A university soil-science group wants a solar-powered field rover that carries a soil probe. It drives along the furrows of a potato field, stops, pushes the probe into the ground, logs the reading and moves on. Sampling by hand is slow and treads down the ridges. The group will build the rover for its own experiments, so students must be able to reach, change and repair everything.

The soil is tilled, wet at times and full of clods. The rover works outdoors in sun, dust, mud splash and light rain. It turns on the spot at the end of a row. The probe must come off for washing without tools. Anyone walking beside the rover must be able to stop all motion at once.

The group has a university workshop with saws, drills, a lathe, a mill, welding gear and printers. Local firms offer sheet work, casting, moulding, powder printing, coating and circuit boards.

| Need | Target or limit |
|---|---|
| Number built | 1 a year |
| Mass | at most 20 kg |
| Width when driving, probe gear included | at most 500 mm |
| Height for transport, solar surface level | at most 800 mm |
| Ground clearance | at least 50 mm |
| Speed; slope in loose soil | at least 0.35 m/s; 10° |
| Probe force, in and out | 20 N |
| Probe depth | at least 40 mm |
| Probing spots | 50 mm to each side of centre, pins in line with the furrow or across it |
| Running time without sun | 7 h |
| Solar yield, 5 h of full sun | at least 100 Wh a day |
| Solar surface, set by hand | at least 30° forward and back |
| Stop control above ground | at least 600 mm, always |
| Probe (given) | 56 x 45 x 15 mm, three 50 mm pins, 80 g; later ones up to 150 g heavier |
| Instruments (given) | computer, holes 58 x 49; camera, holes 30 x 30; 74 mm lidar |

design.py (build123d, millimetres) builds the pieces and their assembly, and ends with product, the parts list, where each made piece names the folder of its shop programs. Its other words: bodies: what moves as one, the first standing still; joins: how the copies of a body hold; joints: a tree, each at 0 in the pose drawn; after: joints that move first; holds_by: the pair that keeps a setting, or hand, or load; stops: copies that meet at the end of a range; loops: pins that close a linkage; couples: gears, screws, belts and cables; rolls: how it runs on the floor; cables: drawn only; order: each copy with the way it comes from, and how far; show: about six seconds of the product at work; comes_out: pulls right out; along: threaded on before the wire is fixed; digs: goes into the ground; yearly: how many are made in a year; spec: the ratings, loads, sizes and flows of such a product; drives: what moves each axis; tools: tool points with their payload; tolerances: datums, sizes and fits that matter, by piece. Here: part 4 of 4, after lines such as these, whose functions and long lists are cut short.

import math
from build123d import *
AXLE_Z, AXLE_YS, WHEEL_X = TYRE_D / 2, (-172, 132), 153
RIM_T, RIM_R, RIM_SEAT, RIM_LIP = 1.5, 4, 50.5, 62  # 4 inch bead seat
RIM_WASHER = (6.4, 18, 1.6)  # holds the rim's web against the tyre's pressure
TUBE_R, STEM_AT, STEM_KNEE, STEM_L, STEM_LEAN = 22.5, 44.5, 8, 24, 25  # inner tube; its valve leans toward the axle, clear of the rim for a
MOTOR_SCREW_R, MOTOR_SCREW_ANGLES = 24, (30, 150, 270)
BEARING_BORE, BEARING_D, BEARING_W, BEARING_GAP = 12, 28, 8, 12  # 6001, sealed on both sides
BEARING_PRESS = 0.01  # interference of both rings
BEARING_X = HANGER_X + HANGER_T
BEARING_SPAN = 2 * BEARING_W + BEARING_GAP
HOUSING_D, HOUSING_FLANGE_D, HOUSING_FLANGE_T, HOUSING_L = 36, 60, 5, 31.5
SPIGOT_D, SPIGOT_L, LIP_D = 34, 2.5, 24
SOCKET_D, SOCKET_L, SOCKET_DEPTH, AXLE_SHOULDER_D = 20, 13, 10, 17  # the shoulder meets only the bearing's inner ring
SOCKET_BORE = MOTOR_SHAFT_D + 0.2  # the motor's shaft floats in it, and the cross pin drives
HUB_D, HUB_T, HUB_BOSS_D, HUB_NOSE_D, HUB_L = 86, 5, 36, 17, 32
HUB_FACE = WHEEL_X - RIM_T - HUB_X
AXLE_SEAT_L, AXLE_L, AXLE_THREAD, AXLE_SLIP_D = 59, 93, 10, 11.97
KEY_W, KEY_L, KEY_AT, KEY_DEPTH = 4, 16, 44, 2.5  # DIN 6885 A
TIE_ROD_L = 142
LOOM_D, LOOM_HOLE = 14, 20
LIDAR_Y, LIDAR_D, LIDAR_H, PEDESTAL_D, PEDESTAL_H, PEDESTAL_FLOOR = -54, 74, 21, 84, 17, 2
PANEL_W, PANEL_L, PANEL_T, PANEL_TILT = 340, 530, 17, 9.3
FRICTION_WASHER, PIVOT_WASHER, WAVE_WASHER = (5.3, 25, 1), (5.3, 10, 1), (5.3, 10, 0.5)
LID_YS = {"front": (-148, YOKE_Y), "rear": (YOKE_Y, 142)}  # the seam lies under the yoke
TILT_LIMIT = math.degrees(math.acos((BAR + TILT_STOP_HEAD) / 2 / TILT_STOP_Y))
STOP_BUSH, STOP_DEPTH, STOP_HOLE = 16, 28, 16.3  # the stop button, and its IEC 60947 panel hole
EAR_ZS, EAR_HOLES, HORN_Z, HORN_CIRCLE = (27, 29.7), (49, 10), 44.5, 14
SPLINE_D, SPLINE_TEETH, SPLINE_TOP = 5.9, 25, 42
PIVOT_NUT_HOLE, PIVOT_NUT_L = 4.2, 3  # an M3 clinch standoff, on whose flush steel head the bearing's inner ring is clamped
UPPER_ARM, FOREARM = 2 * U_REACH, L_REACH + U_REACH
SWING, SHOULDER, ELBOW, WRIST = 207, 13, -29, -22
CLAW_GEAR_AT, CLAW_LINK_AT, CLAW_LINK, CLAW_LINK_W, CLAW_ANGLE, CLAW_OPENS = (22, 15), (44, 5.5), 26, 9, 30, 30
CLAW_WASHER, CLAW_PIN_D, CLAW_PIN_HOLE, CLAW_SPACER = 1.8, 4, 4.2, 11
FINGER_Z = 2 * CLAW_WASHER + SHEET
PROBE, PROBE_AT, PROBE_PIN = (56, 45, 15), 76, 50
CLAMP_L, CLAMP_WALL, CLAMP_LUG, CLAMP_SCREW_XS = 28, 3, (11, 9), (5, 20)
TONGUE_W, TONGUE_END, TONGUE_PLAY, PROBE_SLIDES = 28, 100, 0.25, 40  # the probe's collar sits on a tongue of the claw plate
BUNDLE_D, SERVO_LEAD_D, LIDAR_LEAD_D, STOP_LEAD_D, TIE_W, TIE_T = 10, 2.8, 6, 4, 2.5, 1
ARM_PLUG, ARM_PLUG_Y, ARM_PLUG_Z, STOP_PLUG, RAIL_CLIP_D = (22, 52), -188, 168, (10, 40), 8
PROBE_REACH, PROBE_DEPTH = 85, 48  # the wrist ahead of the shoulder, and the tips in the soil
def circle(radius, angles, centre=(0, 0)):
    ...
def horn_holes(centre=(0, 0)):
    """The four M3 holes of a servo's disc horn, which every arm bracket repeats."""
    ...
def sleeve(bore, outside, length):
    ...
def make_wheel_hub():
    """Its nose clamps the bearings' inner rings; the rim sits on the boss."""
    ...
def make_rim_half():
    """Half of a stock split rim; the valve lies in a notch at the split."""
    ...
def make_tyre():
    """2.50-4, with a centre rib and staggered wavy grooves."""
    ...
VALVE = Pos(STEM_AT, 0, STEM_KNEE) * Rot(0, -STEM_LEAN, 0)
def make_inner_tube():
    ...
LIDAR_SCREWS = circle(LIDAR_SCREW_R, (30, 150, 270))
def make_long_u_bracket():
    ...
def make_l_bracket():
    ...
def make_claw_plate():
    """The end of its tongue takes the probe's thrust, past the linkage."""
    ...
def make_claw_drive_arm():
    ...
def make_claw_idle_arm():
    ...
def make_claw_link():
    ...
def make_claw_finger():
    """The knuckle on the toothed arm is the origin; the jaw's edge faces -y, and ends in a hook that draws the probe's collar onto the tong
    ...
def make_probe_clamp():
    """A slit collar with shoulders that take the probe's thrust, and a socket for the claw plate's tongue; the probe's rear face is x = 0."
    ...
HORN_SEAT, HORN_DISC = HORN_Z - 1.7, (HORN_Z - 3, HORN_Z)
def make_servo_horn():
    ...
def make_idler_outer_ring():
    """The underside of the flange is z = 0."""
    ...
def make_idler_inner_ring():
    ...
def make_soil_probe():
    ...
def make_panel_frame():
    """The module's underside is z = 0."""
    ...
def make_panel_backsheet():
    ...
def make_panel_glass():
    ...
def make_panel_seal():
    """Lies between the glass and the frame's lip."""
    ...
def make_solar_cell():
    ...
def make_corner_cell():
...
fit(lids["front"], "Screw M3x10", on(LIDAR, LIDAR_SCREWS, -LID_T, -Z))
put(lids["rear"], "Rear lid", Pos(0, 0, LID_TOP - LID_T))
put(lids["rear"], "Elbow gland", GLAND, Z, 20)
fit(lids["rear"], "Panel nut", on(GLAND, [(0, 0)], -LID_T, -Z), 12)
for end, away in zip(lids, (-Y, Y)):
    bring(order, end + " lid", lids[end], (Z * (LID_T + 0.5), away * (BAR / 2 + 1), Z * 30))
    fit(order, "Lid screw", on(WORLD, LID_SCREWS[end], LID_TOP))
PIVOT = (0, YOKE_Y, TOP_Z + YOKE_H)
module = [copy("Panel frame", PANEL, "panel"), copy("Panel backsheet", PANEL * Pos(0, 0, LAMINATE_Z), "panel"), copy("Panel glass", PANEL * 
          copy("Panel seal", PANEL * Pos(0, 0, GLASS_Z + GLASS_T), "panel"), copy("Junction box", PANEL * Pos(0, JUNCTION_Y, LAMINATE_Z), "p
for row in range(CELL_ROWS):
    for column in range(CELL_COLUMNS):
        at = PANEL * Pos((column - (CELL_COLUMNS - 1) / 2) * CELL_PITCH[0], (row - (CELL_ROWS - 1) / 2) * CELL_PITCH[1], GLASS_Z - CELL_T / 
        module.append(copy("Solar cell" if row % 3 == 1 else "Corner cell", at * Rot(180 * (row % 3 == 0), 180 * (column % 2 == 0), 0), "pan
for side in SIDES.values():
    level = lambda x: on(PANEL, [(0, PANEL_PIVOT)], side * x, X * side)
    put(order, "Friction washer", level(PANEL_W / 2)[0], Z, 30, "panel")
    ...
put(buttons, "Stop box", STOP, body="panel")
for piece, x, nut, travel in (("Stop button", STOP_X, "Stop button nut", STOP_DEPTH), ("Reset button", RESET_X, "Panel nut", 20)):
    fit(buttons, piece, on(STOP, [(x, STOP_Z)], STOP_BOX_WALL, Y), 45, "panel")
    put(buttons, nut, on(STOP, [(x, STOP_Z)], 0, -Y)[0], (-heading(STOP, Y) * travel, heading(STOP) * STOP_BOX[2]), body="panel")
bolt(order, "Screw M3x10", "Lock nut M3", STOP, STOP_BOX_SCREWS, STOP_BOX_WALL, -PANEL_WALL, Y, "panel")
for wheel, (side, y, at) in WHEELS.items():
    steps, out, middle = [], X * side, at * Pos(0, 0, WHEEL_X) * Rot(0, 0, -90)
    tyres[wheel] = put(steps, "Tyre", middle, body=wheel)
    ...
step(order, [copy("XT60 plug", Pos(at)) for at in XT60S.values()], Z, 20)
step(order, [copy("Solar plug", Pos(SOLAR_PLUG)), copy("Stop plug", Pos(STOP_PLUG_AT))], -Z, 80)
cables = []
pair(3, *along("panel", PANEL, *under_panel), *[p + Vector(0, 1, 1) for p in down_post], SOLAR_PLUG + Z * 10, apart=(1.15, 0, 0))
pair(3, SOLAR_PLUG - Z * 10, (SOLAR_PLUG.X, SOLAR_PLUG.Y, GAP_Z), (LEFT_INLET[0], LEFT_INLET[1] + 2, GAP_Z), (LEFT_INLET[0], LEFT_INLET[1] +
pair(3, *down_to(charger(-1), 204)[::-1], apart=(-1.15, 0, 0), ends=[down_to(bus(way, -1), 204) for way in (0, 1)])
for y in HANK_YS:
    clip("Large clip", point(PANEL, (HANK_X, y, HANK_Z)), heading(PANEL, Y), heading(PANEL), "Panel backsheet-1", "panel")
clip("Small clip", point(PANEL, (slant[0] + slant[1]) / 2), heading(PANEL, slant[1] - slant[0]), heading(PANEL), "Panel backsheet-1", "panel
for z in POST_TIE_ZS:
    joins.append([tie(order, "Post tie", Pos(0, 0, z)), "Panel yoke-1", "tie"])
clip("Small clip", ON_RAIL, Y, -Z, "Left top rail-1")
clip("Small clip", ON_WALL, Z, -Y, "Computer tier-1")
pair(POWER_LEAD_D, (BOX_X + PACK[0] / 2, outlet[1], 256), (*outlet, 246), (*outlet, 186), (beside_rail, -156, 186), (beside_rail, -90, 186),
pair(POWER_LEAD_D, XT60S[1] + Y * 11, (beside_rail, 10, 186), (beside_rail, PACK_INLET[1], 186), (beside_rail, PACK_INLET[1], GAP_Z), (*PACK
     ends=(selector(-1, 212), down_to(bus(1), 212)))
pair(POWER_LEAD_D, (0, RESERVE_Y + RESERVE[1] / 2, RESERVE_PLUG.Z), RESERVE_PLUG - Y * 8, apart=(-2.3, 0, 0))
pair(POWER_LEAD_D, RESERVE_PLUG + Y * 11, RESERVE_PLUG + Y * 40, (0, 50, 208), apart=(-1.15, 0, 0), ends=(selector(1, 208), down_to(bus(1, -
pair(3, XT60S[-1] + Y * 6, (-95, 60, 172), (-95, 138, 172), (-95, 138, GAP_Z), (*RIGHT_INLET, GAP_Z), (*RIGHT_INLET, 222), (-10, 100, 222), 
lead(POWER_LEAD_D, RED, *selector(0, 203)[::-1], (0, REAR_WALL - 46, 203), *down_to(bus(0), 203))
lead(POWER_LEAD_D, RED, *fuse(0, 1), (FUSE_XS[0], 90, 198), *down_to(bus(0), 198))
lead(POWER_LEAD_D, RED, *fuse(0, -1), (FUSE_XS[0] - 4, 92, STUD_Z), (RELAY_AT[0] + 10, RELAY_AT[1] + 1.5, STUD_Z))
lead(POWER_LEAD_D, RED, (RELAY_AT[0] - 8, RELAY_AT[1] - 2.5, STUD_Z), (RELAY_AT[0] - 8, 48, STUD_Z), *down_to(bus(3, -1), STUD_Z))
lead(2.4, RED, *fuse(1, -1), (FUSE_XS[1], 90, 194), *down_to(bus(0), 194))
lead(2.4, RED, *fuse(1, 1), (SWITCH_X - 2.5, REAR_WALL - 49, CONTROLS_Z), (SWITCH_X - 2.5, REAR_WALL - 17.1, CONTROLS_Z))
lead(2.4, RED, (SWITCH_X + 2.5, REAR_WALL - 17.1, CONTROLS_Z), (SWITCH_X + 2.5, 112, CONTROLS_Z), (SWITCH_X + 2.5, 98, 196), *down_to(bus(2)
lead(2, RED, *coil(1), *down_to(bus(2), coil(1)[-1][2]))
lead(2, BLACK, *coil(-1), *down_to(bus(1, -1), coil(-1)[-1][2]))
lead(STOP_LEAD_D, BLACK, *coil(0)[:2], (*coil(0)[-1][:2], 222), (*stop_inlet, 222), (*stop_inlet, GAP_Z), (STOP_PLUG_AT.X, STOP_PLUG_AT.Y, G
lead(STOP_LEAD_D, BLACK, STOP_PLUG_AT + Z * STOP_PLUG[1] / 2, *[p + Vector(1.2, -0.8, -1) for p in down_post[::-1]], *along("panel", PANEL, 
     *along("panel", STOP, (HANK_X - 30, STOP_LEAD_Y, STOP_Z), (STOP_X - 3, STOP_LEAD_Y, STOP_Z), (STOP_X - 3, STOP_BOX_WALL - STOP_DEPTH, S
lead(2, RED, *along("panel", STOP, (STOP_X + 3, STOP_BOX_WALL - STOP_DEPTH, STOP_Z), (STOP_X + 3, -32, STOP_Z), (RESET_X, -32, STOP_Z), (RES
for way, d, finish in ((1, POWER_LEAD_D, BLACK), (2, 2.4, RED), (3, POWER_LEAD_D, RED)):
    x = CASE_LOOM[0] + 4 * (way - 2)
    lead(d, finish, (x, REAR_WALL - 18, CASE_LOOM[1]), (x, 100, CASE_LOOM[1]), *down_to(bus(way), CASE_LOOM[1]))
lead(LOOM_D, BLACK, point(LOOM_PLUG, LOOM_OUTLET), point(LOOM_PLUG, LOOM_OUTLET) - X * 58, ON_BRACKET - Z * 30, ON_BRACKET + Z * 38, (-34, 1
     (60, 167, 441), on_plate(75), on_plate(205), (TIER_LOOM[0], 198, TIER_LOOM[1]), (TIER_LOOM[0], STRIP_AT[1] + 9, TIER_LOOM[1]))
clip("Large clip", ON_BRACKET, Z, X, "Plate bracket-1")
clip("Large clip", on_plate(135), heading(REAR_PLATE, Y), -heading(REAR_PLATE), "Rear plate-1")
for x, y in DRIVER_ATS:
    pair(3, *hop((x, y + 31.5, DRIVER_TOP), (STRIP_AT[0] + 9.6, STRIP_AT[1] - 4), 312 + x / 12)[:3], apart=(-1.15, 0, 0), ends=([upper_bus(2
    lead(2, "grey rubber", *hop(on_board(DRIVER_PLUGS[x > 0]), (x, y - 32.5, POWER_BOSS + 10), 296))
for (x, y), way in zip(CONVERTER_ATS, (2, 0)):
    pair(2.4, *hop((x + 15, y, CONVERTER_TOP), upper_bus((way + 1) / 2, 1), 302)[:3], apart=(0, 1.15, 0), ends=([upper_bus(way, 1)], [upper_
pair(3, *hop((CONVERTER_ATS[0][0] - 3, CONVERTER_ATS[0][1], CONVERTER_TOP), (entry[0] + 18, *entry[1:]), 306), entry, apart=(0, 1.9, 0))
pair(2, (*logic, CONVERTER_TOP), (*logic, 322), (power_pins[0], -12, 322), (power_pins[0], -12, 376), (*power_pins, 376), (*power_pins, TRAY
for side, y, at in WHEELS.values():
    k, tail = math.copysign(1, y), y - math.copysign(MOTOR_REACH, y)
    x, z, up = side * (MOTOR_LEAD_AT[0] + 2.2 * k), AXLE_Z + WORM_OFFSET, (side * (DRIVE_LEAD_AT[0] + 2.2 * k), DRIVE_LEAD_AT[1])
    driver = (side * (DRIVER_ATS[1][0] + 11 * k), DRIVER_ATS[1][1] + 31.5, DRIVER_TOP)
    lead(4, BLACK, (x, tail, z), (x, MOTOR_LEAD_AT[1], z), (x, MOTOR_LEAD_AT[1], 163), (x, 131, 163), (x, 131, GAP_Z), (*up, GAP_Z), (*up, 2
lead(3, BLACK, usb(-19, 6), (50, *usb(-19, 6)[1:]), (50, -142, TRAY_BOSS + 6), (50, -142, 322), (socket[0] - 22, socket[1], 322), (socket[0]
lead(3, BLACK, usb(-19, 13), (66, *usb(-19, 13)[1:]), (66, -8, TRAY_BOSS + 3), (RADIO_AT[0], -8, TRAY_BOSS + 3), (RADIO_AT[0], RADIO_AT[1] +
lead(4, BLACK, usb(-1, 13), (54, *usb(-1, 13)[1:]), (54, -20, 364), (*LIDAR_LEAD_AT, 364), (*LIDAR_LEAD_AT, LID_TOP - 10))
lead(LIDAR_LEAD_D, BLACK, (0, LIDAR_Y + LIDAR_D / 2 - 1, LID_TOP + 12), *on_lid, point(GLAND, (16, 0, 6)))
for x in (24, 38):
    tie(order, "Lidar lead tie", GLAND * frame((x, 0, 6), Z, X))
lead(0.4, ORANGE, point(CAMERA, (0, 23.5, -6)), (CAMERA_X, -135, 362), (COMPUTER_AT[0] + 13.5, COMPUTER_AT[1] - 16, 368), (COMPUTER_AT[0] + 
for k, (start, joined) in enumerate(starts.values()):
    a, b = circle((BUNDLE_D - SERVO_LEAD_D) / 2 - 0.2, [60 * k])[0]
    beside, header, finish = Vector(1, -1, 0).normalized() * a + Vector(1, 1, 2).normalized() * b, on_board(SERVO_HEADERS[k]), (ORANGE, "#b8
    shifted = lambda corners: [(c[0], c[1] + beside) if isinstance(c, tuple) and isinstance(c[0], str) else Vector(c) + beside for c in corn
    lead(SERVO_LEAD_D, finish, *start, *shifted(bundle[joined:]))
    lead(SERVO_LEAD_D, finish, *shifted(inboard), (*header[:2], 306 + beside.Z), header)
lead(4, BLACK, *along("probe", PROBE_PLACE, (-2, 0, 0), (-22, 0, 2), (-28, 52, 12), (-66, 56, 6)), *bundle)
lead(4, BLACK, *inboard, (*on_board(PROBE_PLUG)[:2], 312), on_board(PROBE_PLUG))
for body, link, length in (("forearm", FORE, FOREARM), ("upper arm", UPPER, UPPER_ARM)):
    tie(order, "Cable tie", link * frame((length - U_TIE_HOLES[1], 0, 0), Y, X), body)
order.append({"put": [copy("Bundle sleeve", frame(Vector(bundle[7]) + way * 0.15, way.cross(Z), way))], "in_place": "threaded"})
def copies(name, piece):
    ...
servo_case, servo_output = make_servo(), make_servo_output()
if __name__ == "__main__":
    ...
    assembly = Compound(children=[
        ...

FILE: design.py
        *copies("Servo horn", make_servo_horn()),  # Servo horn
        *copies("Horn screw", make_button_screw(3, 5)),  # Horn screw
        *copies("Pivot nut", sleeve(3, PIVOT_NUT_HOLE, PIVOT_NUT_L)),  # Pivot nut
        *copies("Shoulder servo", servo_case),  # Shoulder servo
        *copies("Shoulder servo output", servo_output),  # Shoulder servo output
        *copies("Long U bracket", make_long_u_bracket()),  # Long U bracket
        *copies("Idler outer ring", make_idler_outer_ring()),  # Idler outer ring
        *copies("Idler inner ring", make_idler_inner_ring()),  # Idler inner ring
        *copies("L bracket", make_l_bracket()),  # L bracket
        *copies("Elbow servo", servo_case),  # Elbow servo
        *copies("Elbow servo output", servo_output),  # Elbow servo output
        *copies("Wrist servo", servo_case),  # Wrist servo
        *copies("Wrist servo output", servo_output),  # Wrist servo output
        *copies("Claw plate", make_claw_plate()),  # Claw plate
        *copies("Servo spacer", sleeve(3, 5, CLAW_SPACER)),  # Servo spacer
        *copies("Claw washer", sleeve(CLAW_PIN_HOLE, 7, CLAW_WASHER)),  # Claw washer
        *copies("Claw idle arm", make_claw_idle_arm()),  # Claw idle arm
        *copies("Claw pin", make_claw_pin()),  # Claw pin
        *copies("Claw drive arm", make_claw_drive_arm()),  # Claw drive arm
        *copies("Claw link", make_claw_link()),  # Claw link
        *copies("Claw finger", make_claw_finger()),  # Claw finger
        *copies("Probe clamp", make_probe_clamp()),  # Probe clamp
        *copies("Soil probe", make_soil_probe()),  # Soil probe
        *copies("Clamp screw", make_cap_screw(3, 16)),  # Clamp screw
        *copies("Panel frame", make_panel_frame()),  # Panel frame
        *copies("Panel backsheet", make_panel_backsheet()),  # Panel backsheet
        *copies("Panel glass", make_panel_glass()),  # Panel glass
        *copies("Panel seal", make_panel_seal()),  # Panel seal
        *copies("Junction box", make_junction_box()),  # Junction box
        *copies("Corner cell", make_corner_cell()),  # Corner cell
        *copies("Solar cell", make_solar_cell()),  # Solar cell
        *copies("Friction washer", sleeve(*FRICTION_WASHER)),  # Friction washer
        *copies("Pivot bolt", make_cap_screw(5, 16)),  # Pivot bolt
        *copies("Pivot washer", sleeve(*PIVOT_WASHER)),  # Pivot washer
        *copies("Wave washer", sleeve(*WAVE_WASHER)),  # Wave washer
        *copies("Wing nut", make_wing_nut()),  # Wing nut
        *copies("Stop screw", make_cap_screw(3, 6)),  # Stop screw
        *copies("Lock nut M3", make_nut(3, 5.5, 2.4, 1.6)),  # Lock nut M3
        *copies("Tyre", make_tyre()),  # Tyre
        *copies("Inner tube", make_inner_tube()),  # Inner tube
        *copies("Rim half", make_rim_half()),  # Rim half
        *copies("Wheel hub", make_wheel_hub()),  # Wheel hub
        *copies("Rim washer", sleeve(*RIM_WASHER)),  # Rim washer
        *copies("Wheel bolt", make_hex_bolt(6, 20, 10, 4)),  # Wheel bolt
        *copies("Wheel nut", make_nut(6, 10, 5.2, 1.8)),  # Wheel nut
        *copies("Axle key", make_axle_key()),  # Axle key
        *copies("Axle washer", sleeve(10.5, 20, 2)),  # Axle washer
        *copies("Axle nut", make_nut(10, 16, 8.4, 3)),  # Axle nut
        *copies("XT60 plug", make_xt60_plug()),  # XT60 plug
        *copies("Solar plug", make_xt30_plug()),  # Solar plug
        *copies("Lidar lead tie", make_cable_tie(LIDAR_LEAD_D)),  # Lidar lead tie
        *copies("Stop plug", make_round_plug(*STOP_PLUG)),  # Stop plug
        *copies("Arm plug", make_round_plug(*ARM_PLUG)),  # Arm plug
        *copies("Plug clip", make_cable_clip(ARM_PLUG[0])),  # Plug clip
        *copies("Large clip", make_cable_clip(LOOM_D)),  # Large clip
        *copies("Small clip", make_cable_clip(RAIL_CLIP_D)),  # Small clip
        *copies("Post tie", make_post_tie()),  # Post tie
        *copies("Cable tie", make_link_tie()),  # Cable tie
        *copies("Bundle sleeve", sleeve(BUNDLE_D + 0.4, BUNDLE_D + 2, 18)),  # Bundle sleeve
    ])

# ---------------------------------------------------------------- the product
ANGLE, BENT, TURNED = "aluminium 6063-T6", "aluminium 5052-H32", "aluminium 6061-T6"
GREY, BRIGHT, BLUE_PLASTIC, BLACK_PLASTIC, RED_PLASTIC = "#a9b1b6 paint", "aluminium", "#1f58d0 plastic", "#16191c plastic", "#cc2a22 plastic"
MADE = {
    **{name: (ANGLE, GREY) for name in ("Left bottom rail", "Right bottom rail", "Left middle rail", "Right middle rail", "Left top rail", "Right top rail",
                                        "Left rear upright", "Right rear upright", "Front upright")},
    **{name: (ANGLE, BRIGHT) for name in ("Shelf bar", "Battery bar", "Floor bar")},
    **{name: (BENT, BRIGHT) for name in ("Floor pan", "Case lid", "Battery leg", "Arm foot", "Swing bracket", "Servo holder", "Long U bracket", "L bracket", "Claw plate",
                                         "Claw drive arm", "Claw idle arm", "Claw link", "Claw finger")},
    **{name: (TURNED, BRIGHT) for name in ("Bearing housing", "Inner spacer", "Outer spacer", "Wheel hub")},
    **{name: ("ASA", BLACK_PLASTIC) for name in ("Drive cover", "Lidar pedestal", "Plate bracket", "Probe clamp", "Computer tray", "Front lid", "Rear lid")},
    "Panel yoke": (BENT, "#e4e7ea paint"), "Drive hanger": (BENT, "black paint"), "Stub axle": ("stainless steel 303", "stainless steel"),
    "Stop box": ("PA12", "#e8c21e paint"), "Cable stay": ("acrylic", "#a8701e plastic"), "Rear plate": ("ASA", "#e8ecf2 plastic"), "Foam pad": ("foam", "dark grey foam"),
    "Lower case": ("PA12", "#1c4cb8 paint"), "Power tier": ("PA12", "#16191c paint"), "Spacer tier": ("PA12", "#cc2a22 paint"), "Computer tier": ("PA12", "#cc2a22 paint"),
    "Top tier": ("PA12", "#16191c paint"), "Battery base": ("ASA", BLUE_PLASTIC), "Battery hood": ("ASA", BLUE_PLASTIC), "Camera holder": ("ASA", RED_PLASTIC),
    "Servo seat": ("PA12", "white plastic"), "Interface board": ("FR4", "green plastic"),
}
# Screws in tapped metal and clinch nuts, the claw's pins and the thin M3 nuts go in with medium thread lock
STANDARD = {
    "Frame rivet": "RIVET 4x6", "Hanger screw": "ISO7380 M5x10", "Hanger nut": "CLINCH M5", "Motor screw": "ISO4762 M5x16",
    "Bearing outer ring": "BEARING 6001", "Bearing inner ring": "BEARING 6001", "Axle washer": "ISO7089 M10", "Axle nut": "ISO7040 M10",
    "Wheel bolt": "ISO4017 M6x20", "Wheel nut": "ISO7040 M6", "Tie rod": f"ROD M8x{TIE_ROD_L}", "Tie nut": "ISO4035 M8", "Lock nut M8": "ISO7040 M8",
    "Washer M4": "ISO7089 M4", "Tie screw": "ISO4762 M4x100", "Pan stud": "STUD M4x10", "Foot nut": "CLINCH M4",
    "Tapping screw": "TAPPING 2.9x9.5", "Long tapping screw": "TAPPING 2.9x16", "Fine tapping screw": "TAPPING 2.2x6.5", "Insert M3": "INSERT M3x5", "Insert M4": "INSERT M4x6",
    "Screw M4x12": "ISO7380 M4x12", "Screw M4x16": "ISO7380 M4x16", "Lock nut M4": "ISO10511 M4", "Horn screw": "ISO7380 M3x5", "Screw M3x6": "ISO7380 M3x6",
    "Screw M3x8": "ISO7380 M3x8", "Screw M3x10": "ISO7380 M3x10", "Screw M3x12": "ISO7380 M3x12", "Clamp screw": "ISO4762 M3x16", "Stop screw": "ISO4762 M3x6", "Lock nut M3": "ISO10511 M3", "Thin nut M3": "ISO4035 M3", "Pivot nut": f"STANDOFF M3x{PIVOT_NUT_L}",
    "Pivot bolt": "ISO4762 M5x16", "Pivot washer": "ISO7089 M5", "Wave washer": "DIN137 M5", "Wing nut": "DIN315 M5", "Panel nut": "ISO4035 M12x1.5", "Main switch": "SWITCH rocker",
}


def tapped(spots, d, pitch, zs, male=False):
    return [{"male": male, "d": d, "pitch": pitch, "from": [x, y, zs[0]], "to": [x, y, zs[1]]} for x, y in spots]


def unit(name, finish, grams, material=None, **more):
    return {"bought": name, "finish": finish, "grams": grams, **({"material": material} if material else {}), **more}


MODULE = "solar module 30 W 18 V, 530 x 340 x 17"
GEARMOTOR = "brushed DC motor 12 V 25 W with worm gear 75:1, 40 rpm, 2.5 N m, 12 mm shaft, Hall encoder and suppression capacitors"
SERVO_KINDS = {"Servo": ("hobby servo MG996R 6 V, 11 kg cm, metal gears, potentiometer", "#222428 plastic", 52),
               "Shoulder servo": ("hobby servo, brushless, 6 V, 50 kg cm, steel gears, potentiometer", "#222428 plastic", 78),
               "Wrist servo": ("hobby servo LD-1501MG 6 V, 15 kg cm, metal gears, potentiometer", "#222428 plastic", 57),
               "Elbow servo": ("hobby servo DS3235 6 V, 32 kg cm, metal gears, potentiometer", "#c8322a paint", 57)}
LIDAR_UNIT, CAMERA_UNIT = "2D lidar scanner 5 V 1.5 W, 8 m, with spindle motor and encoder", "camera module 12 MP 3.3 V with 6 mm CS lens and ribbon"
IDLER = "flanged ball bearing 3 x 8, extended inner ring"
AXIS = [(0, 0)]
UNITS = {
    **{f"Gearmotor {hand}": unit(GEARMOTOR, "#1b1d20 paint", 520, threads=tapped(circle(MOTOR_SCREW_R, MOTOR_SCREW_ANGLES), 5, 0.8, (0, -10))) for hand in "AB"},
    "Gearmotor shaft": unit(GEARMOTOR, "steel", 25, "steel C45"),
    "Tyre": unit("pneumatic tyre 2.50-4", "#25272b rubber", 430, "rubber NR"),
    "Inner tube": unit("inner tube 2.50-4 with bent valve", "black rubber", 90, "rubber"),
    "Rim half": unit("half of a pressed steel split rim for 2.50-4, four bolts", "zinc steel", 190, "steel DC01"),
    "Cross pin": {"bought": "ISO2338 4x18", "finish": "steel", "material": "stainless steel 304"},
    "Axle key": unit("parallel key DIN 6885 A 4 x 4 x 16", "steel", 2, "stainless steel 304"),
    "Tie washer": unit("large washer ISO 7093 M8", "zinc steel", 6, "mild steel S235"),
    "Rim washer": unit("large washer ISO 7093 M6", "zinc steel", 2.8, "mild steel S235"),
    "Friction washer": unit("fibre friction washer 5.3 x 25 x 1", "dark grey plastic", 0.6, "phenolic laminate"),
    "Lid screw": {"bought": "ISO10642 M3x8", "finish": "blackened steel"},
    **{name: unit("cable tie 2.5 x 100", "white plastic", 0.15, "PA6") for name in ("Cable tie", "Post tie", "Loom tie", "Lidar lead tie")},
    **{name: unit("cable tie with self-adhesive base, UV-resistant", "black plastic", 0.6, "PA6") for name in ("Plug clip", "Large clip", "Small clip")},
    **{f"{end.title()} lid gasket": unit("self-adhesive closed-cell EPDM foam tape 4 x 4", "black foam", 1.5, "foam") for end in LID_YS},

    "Vent filter": unit("self-adhesive water-repellent vent membrane 120 x 22", "black plastic", 1, "PET"),
    "Guide screw": unit("shoulder screw 5 x 2, M4", "steel", 2.5, "stainless steel 304", threads=tapped(AXIS, 4, 0.7, (0, -6), True)),
    "Bundle sleeve": unit("heat-shrink sleeve 12 x 18", "black rubber", 0.5, "TPE"),
    "Circlip": unit("circlip DIN 472 28 x 1.2", "steel", 2, "stainless spring steel 301", flexible=True),
    **{name: unit(MODULE, finish, grams, material) for name, finish, grams, material in (
        ("Panel frame", "#d5d9dc paint", 250, ANGLE), ("Panel seal", "white rubber", 4, "silicone"), ("Panel backsheet", "white plastic", 220, "PET"), ("Panel glass", "clear", 1400, "glass"), ("Junction box", "black plastic", 50, "PC"),
        ("Solar cell", "#2c3f7c plastic", 2, None), ("Corner cell", "#2c3f7c plastic", 2, None))},
    **{name: unit(kind, finish, grams) for name, (kind, finish, grams) in SERVO_KINDS.items()},
    **{name + " output": unit(kind, "brass", 3, threads=tapped(AXIS, 3, 0.5, (SPLINE_TOP, SPLINE_TOP - 6))) for name, (kind, finish, grams) in SERVO_KINDS.items()},
    "Servo horn": unit("servo disc horn 25T", BRIGHT, 2, TURNED, threads=tapped(horn_holes(), 3, 0.5, HORN_DISC[::-1])),
    "Servo spacer": unit("spacer M3 x 11, tapped through", BRIGHT, 0.5, TURNED, threads=tapped(AXIS, 3, 0.5, (0, CLAW_SPACER))),
    "Idler outer ring": unit(IDLER, "steel", 0.6, "stainless steel 420"), "Idler inner ring": unit(IDLER, "steel", 0.3, "stainless steel 420"),
    "Claw pin": unit("shoulder screw 4 x 4, M3", "steel", 1.3, "stainless steel 304", threads=tapped(AXIS, 3, 0.5, (0, -4), True)),
    "Claw washer": unit("nylon spacer washer 4.2 x 7 x 1.8", "white plastic", 0.1, "PA6"),
    "Soil probe": unit("soil nutrient sensor, potted, RS-485, 5 V 0.2 W", "#202226 plastic", 80),
    "Lidar base": unit(LIDAR_UNIT, "black plastic", 90, threads=tapped(LIDAR_SCREWS, 3, 0.5, (0, 7))), "Lidar head": unit(LIDAR_UNIT, "#101214 plastic", 60),
    "Camera board": unit(CAMERA_UNIT, "#1d5a3c plastic", 10), "Camera lens": unit(CAMERA_UNIT, "#131416 paint", 75), "Camera ribbon": unit(CAMERA_UNIT, "#e8962a plastic", 1),
    "Battery pack": unit("lithium-ion battery pack 14.8 V 20 Ah with 40 A fuse, protection board and thermistor", "#2a62c8 plastic", 1200),
    "Reserve pack": unit("lithium-ion battery pack 14.8 V 10 Ah with 40 A fuse, protection board and thermistor", "#2a62c8 plastic", 620),
    "Charge controller": unit("solar charge controller MPPT, buck-boost, 16.8 V 5 A, with two reverse-blocked inputs and 7.5 A output fuse", "dark grey plastic", 110),
    "Terminal strip": unit("barrier terminal strip, 4 ways, 32 A", "black plastic", 25),
    "Drive relay": unit("sealed DC contactor 50 A, makes 400 A, coil 9 to 36 V with suppressor, auxiliary contact", "black plastic", 120),
    "Battery selector": unit("toggle switch ON-OFF-ON, 40 A DC", "black plastic", 35, threads=tapped(AXIS, 12, 1.5, (0, 11), True)),
    "Reset button": unit("push button 12 mm, sealed, 1 NO, 2 A", "#1f58d0 plastic", 6, threads=tapped(AXIS, 12, 1.5, (0, -12), True)),
    "Stop button": unit("emergency stop button 16 mm, sealed, latching at 11 N, 1 NC, 3 A", "red plastic", 20, threads=tapped(AXIS, STOP_BUSH, 1, (0, -12), True)),
    "Stop button nut": unit("ring nut M16 x 1", "black plastic", 0.7, "PA6", threads=tapped(AXIS, STOP_BUSH, 1, (0, 5))),
    **{name: unit(f"panel fuse holder with {amps} A fuse", "black plastic", 10, threads=tapped(AXIS, 12, 1.5, (0, -12), True)) for name, amps in (("Drive fuse", 30), ("Logic fuse", 5))},
    "Loom socket": unit("panel socket M20, keyed, sealed, 3 poles, 35 A", "black plastic", 12, "PA6", threads=tapped(AXIS, 20, 1.5, (0, -10), True) + tapped(AXIS, 20, 1.5, (11, 2), True)),
    "Loom socket nut": unit("ring nut M20 x 1.5", "black plastic", 2, "PA6", threads=tapped(AXIS, 20, 1.5, (0, 4))),
    "Loom plug": unit("angled plug with coupling ring and cable clamp, keyed, sealed, 3 poles, 35 A", "black plastic", 25, "PA6", threads=tapped(AXIS, 20, 1.5, (3, 11.5))),
    "Arm plug": unit("round plug and socket, keyed, sealed, 24 poles, 5 A", "black plastic", 30, "PA6"),
    "Stop plug": unit("M8 plug and socket, keyed, sealed, 3 poles, 4 A", "black plastic", 8, "PA6"),
    "Motor driver": unit("dual motor driver 2 x 15 A, 6 to 34 V, serial, with encoder inputs", "dark grey paint", 62),
    "Servo converter": unit("step-down converter 6 V 15 A", BRIGHT, 55), "Logic converter": unit("step-down converter 5 V 5 A", BRIGHT, 50),
    "Computer": unit("single-board computer 5 V 7 W", "green plastic", 50), "Radio module": unit("LoRa radio module, USB, 5 V 0.5 W", "#1c3c78 plastic", 10),
    "XT60 plug": unit("XT60 plug, 60 A", "#e8b22a plastic", 7, "PA6"), "Solar plug": unit("XT30 plug and socket, 15 A", "#e8b22a plastic", 2, "PA6"),
    "Elbow gland": unit("elbow cable gland M12", "black plastic", 5, "PA6", threads=tapped(AXIS, 12, 1.5, (0, -10), True)),
    **{name: unit(f"rubber grommet {size}", "black rubber", 1, "rubber EPDM") for name, size in (("Rail grommet", "14 x 10 x 3"), ("Lid grommet", "14 x 10 x 1.5"), ("Loom grommet", "20 x 15 x 3"))},
}


def hinge(name, on_body, moves, at, axis=Z, **more):
    return {"name": name, "type": "hinge", "on": on_body, "moves": moves, "at": numbers(point(at)), "axis": numbers(heading(at, axis)), **more}


def servo_range(middle, pose):
    """A servo turns 90 degrees to each side of its middle."""
    return [middle - 90 - pose, middle + 90 - pose]


def reach(shoulder, forearm, hand):
    """Joint values for links that stand at these angles above level."""
    return {"shoulder": round(shoulder - SHOULDER, 1), "elbow": round(forearm - shoulder - ELBOW, 1), "wrist": round(hand - forearm - WRIST, 1)}


def probing(height):
    """Joint values that hold the probe plumb, with its tips at this height."""
    tip = point(PROBE_PLACE, (PROBE[0] + PROBE_PIN, 0, 0))
    rise = height + (tip - point(HAND)).dot(heading(HAND, X)) - point(SHOULDER_AT).Z
    span, slope = math.hypot(PROBE_REACH, rise), math.degrees(math.atan2(rise, PROBE_REACH))
    corner = lambda near, far: math.degrees(math.acos((near ** 2 + span ** 2 - far ** 2) / (2 * near * span)))
    return reach(slope + corner(UPPER_ARM, FOREARM), slope - corner(FOREARM, UPPER_ARM), -90)


AHEAD = 270
TILT_RANGE = [round(side * TILT_LIMIT - PANEL_TILT, 1) for side in (-1, 1)]
claw_tip = lambda side, part: CLAW_PIVOTS[side, part] * Pos(CLAW_LINK, 0, FINGER_Z)

product = {
    "name": "Solar field rover with soil probe arm",
    "yearly": 1,
    "pieces": {
        **{name: {"folder": name.lower().replace(" ", "_"), "material": material, "finish": finish} for name, (material, finish) in MADE.items()},
        **{name: {"bought": size, **({"finish": "zinc steel"} if size.startswith(("ISO", "DIN", "RIVET", "TAPPING", "ROD")) else {})} for name, size in STANDARD.items()},
        **UNITS,
    },
    "bodies": bodies,
    "joins": joins,
    "joints": [
        *[hinge(wheel, "chassis", wheel, Pos(side * (BEARING_X + BEARING_SPAN / 2), y, AXLE_Z), X) for wheel, (side, y, at) in WHEELS.items()],
        hinge("swing", "chassis", "turret", SERVOS["swing"] * Pos(0, 0, HORN_Z), range=servo_range(AHEAD, SWING)),
        # The shoulder has its whole range with the arm swung aside; the controller must end it at 110 degrees pointing ahead and at 95 in between, short of the battery box, and keep the pins below the module
        hinge("shoulder", "turret", "upper arm", UPPER, range=servo_range(80, SHOULDER), after={"swing": servo_range(AHEAD, SWING)[0]}),
        hinge("elbow", "upper arm", "forearm", FORE, range=servo_range(-45, ELBOW)),
        hinge("wrist", "forearm", "hand", HAND, range=servo_range(-15, WRIST)),
        hinge("wrist roll", "hand", "claw", SERVOS["roll"] * Pos(0, 0, HORN_Z), range=servo_range(0, 0)),
        hinge("claw", "claw", "claw drive arm", CLAW_PIVOTS[1, "arm"], range=[0, CLAW_OPENS]),
        *[hinge(CLAW_BODIES[key], "claw", CLAW_BODIES[key], at) for key, at in CLAW_PIVOTS.items() if key != (1, "arm")],
        *[hinge(finger, CLAW_BODIES[side, "arm"], finger, claw_tip(side, "arm")) for side, finger in FINGERS.items()],
        # The shut fingers lock the probe on the claw plate's tongue; pointing up, the open claw lets a hand draw it off for washing
        {**hinge("probe release", "claw", "probe", PROBE_PLACE, X), "type": "slide", "range": [0, PROBE_SLIDES], "comes_out": True, "after": {"wrist": 90, "claw": CLAW_OPENS}, "holds_by": "hand"},
        hinge("panel tilt", "chassis", "panel", Pos(*PIVOT), X, range=TILT_RANGE, holds_by=["Friction washer-1", "Panel yoke-1"]),
        hinge("lidar spin", "chassis", "lidar head", LIDAR * Pos(0, 0, PEDESTAL_H)),
    ],
    "stops": [*[{"joint": "panel tilt", "at": at, "between": [screw, "Panel yoke-1"]} for at, screw in zip(TILT_RANGE, ("Stop screw-2", "Stop screw-1"))],
              {"joint": "probe release", "at": 0, "between": ["Probe clamp-1", "Claw plate-1"]}],
    "couples": [{"follows": "claw idle arm", "drive": "claw", "ratio": -1, "between": ["Claw idle arm-1", "Claw drive arm-1"]}],
    "loops": [{"between": [finger, CLAW_BODIES[side, "link"]], "at": numbers(point(claw_tip(side, "link"))), "axis": numbers(CLAW_UP)} for side, finger in FINGERS.items()],

    # A servo is rated at 40% of its stall torque.
    "drives": [
        *[{"joint": wheel, "by": motors[wheel], "rated": 2.5, "peak": 6, "speed": 240} for wheel in WHEELS],
        *[{"joint": joint, "by": servos[key], "rated": 0.45, "peak": 1.1, "speed": 350} for joint, key in (("swing", "swing"), ("wrist roll", "roll"), ("claw", "claw"))],
        {"joint": "shoulder", "by": servos["shoulder"], "rated": 1.95, "peak": 4.9, "speed": 330},
        {"joint": "elbow", "by": servos["elbow"], "rated": 1.25, "peak": 3.1, "speed": 400},
        {"joint": "wrist", "by": servos["wrist"], "rated": 0.6, "peak": 1.47, "speed": 370},
        {"joint": "lidar spin", "by": ["Lidar base-1", "Lidar head-1"], "rated": 0.005, "peak": 0.015, "speed": 1980},
    ],
    "tools": [{"on": "Probe clamp-1", "at": numbers(point(PROBE_PLACE, (CLAMP_L, 0, 0))), "payload_kg": 0.15}],  # on top of the probe as drawn
    "rolls": {"along": [0, -1, 0], "wheels": [[wheel, tyre] for wheel, tyre in tyres.items()]},
    "digs": ["Soil probe-1"],
    # Rails:
    #   charge    module, 18 V 1.7 A, or a mains adaptor, to the charge controller, which charges the selected pack at 16.8 V; its inputs are dead from inside
    #   battery   14.8 V, 20 Ah in front or 10 Ah in reserve: the selector takes one pack or none, never both; each has its own fuse and plug (4 mm2)
    #   switched  14.8 V 2 A, through the 5 A fuse and the main switch: the logic converter and the relay's coil
    #   servo     6 V 15 A, servo converter to the interface board, with a fuse for each servo and no link to the logic
    #   logic     5 V 5 A, logic converter to the computer
    # Stop: the button or the main switch drops the relay, which stays open until the reset button is pressed; a three-core lead joins them
    # Loads:
    #   four gearmotors with encoders: one motor driver a side, limited to 12 V and 5 A a motor, by a six-core cable each; the drivers take serial orders from the interface board
    #   six servos with their potentiometers: the interface board's latching 10 A plugs, by 3 x 0.5 mm2 leads through the arm's plug
    #   soil probe: the interface board's RS-485 plug, by a four-core cable in the same bundle
    #   lidar, radio and the board's microcontroller: the computer's USB sockets; camera: its ribbon
    "cables": cables,
    "order": order,
    "show": [
        {"move": {"swing": AHEAD - SWING, **reach(60, 60, -35), "roll": 250, "lidar spin": 720}, "seconds": 1.8},
        {"move": {**probing(50), "wrist roll": 90, "lidar spin": 1080}, "seconds": 1},
        {"move": {**probing(0), "lidar spin": 1260}, "seconds": 0.4},
        {"move": {**probing(-PROBE_DEPTH / 2), "lidar spin": 1350}, "seconds": 0.35},
        {"move": {**probing(-PROBE_DEPTH), "lidar spin": 1440}, "seconds": 0.35},
        {"move": {**probing(-PROBE_DEPTH / 2), "lidar spin": 1530}, "seconds": 0.25},
        {"move": {**probing(0), "lidar spin": 1620}, "seconds": 0.25},
        {"move": {**probing(50), "lidar spin": 1800}, "seconds": 0.3},
        {"move": {"swing": 120, **reach(60, 40, 35), "wrist roll": 0, "lidar spin": 2160}, "seconds": 1},
        {"move": {"claw": CLAW_OPENS, "lidar spin": 2280}, "seconds": 0.3},
        {"move": {"claw": 0, "lidar spin": 2400}, "seconds": 0.3},
        {"move": {"swing": 0, "shoulder": 0, "elbow": 0, "wrist": 0, "roll": 500, "lidar spin": 2880}, "seconds": 1.4},
    ],
    "tolerances": {
        "Bearing housing": {"general": "ISO 2768-mK", "datums": [[HOUSING_FLANGE_D / 2 - 2, 0, 0], [SPIGOT_D / 2, 0, -1]],
                            "features": [{"at": [(BEARING_D - BEARING_PRESS) / 2, 0, BEARING_W / 2], "size": "JS7", "ra": 1.6}]},
        "Stub axle": {"general": "ISO 2768-mK", "datums": [[AXLE_SHOULDER_D / 2 - 1, 0, 0]], "features": [
            {"at": [(BEARING_BORE + BEARING_PRESS) / 2, 0, BEARING_W / 2], "size": "js7", "ra": 0.8},
            {"at": [-AXLE_SLIP_D / 2, 0, KEY_AT], "size": "h7", "ra": 1.6},
            {"at": [0, SOCKET_BORE / 2, -SOCKET_L / 3], "size": "H9", "position": 0.05}]},
        "Wheel hub": {"general": "ISO 2768-mK", "datums": [[HUB_D / 2 - 2, 0, HUB_FACE]], "features": [{"at": [-BEARING_BORE / 2, 0, HUB_L / 2], "size": "H7", "ra": 1.6}]},
    },
    "spec": {"grams": 16000, "volts": 14.8, "watts": 60, "run_hours": 7, "use": "outdoor",
             "loads": [{"on": "Soil probe-1", "newtons": 20, "way": numbers(-heading(PROBE_PLACE, X)), "at": numbers(point(PROBE_PLACE, (PROBE[0], 0, 0)))}],
             "flows": [{"of": "air", "bar": 2, "in": numbers(point(at * VALVE, (0, 0, STEM_L - 2))), "out": numbers(point(at, (RIM_SEAT + TUBE_R, 0, 0))), "bore": 2} for at in places["Inner tube"]]},
}
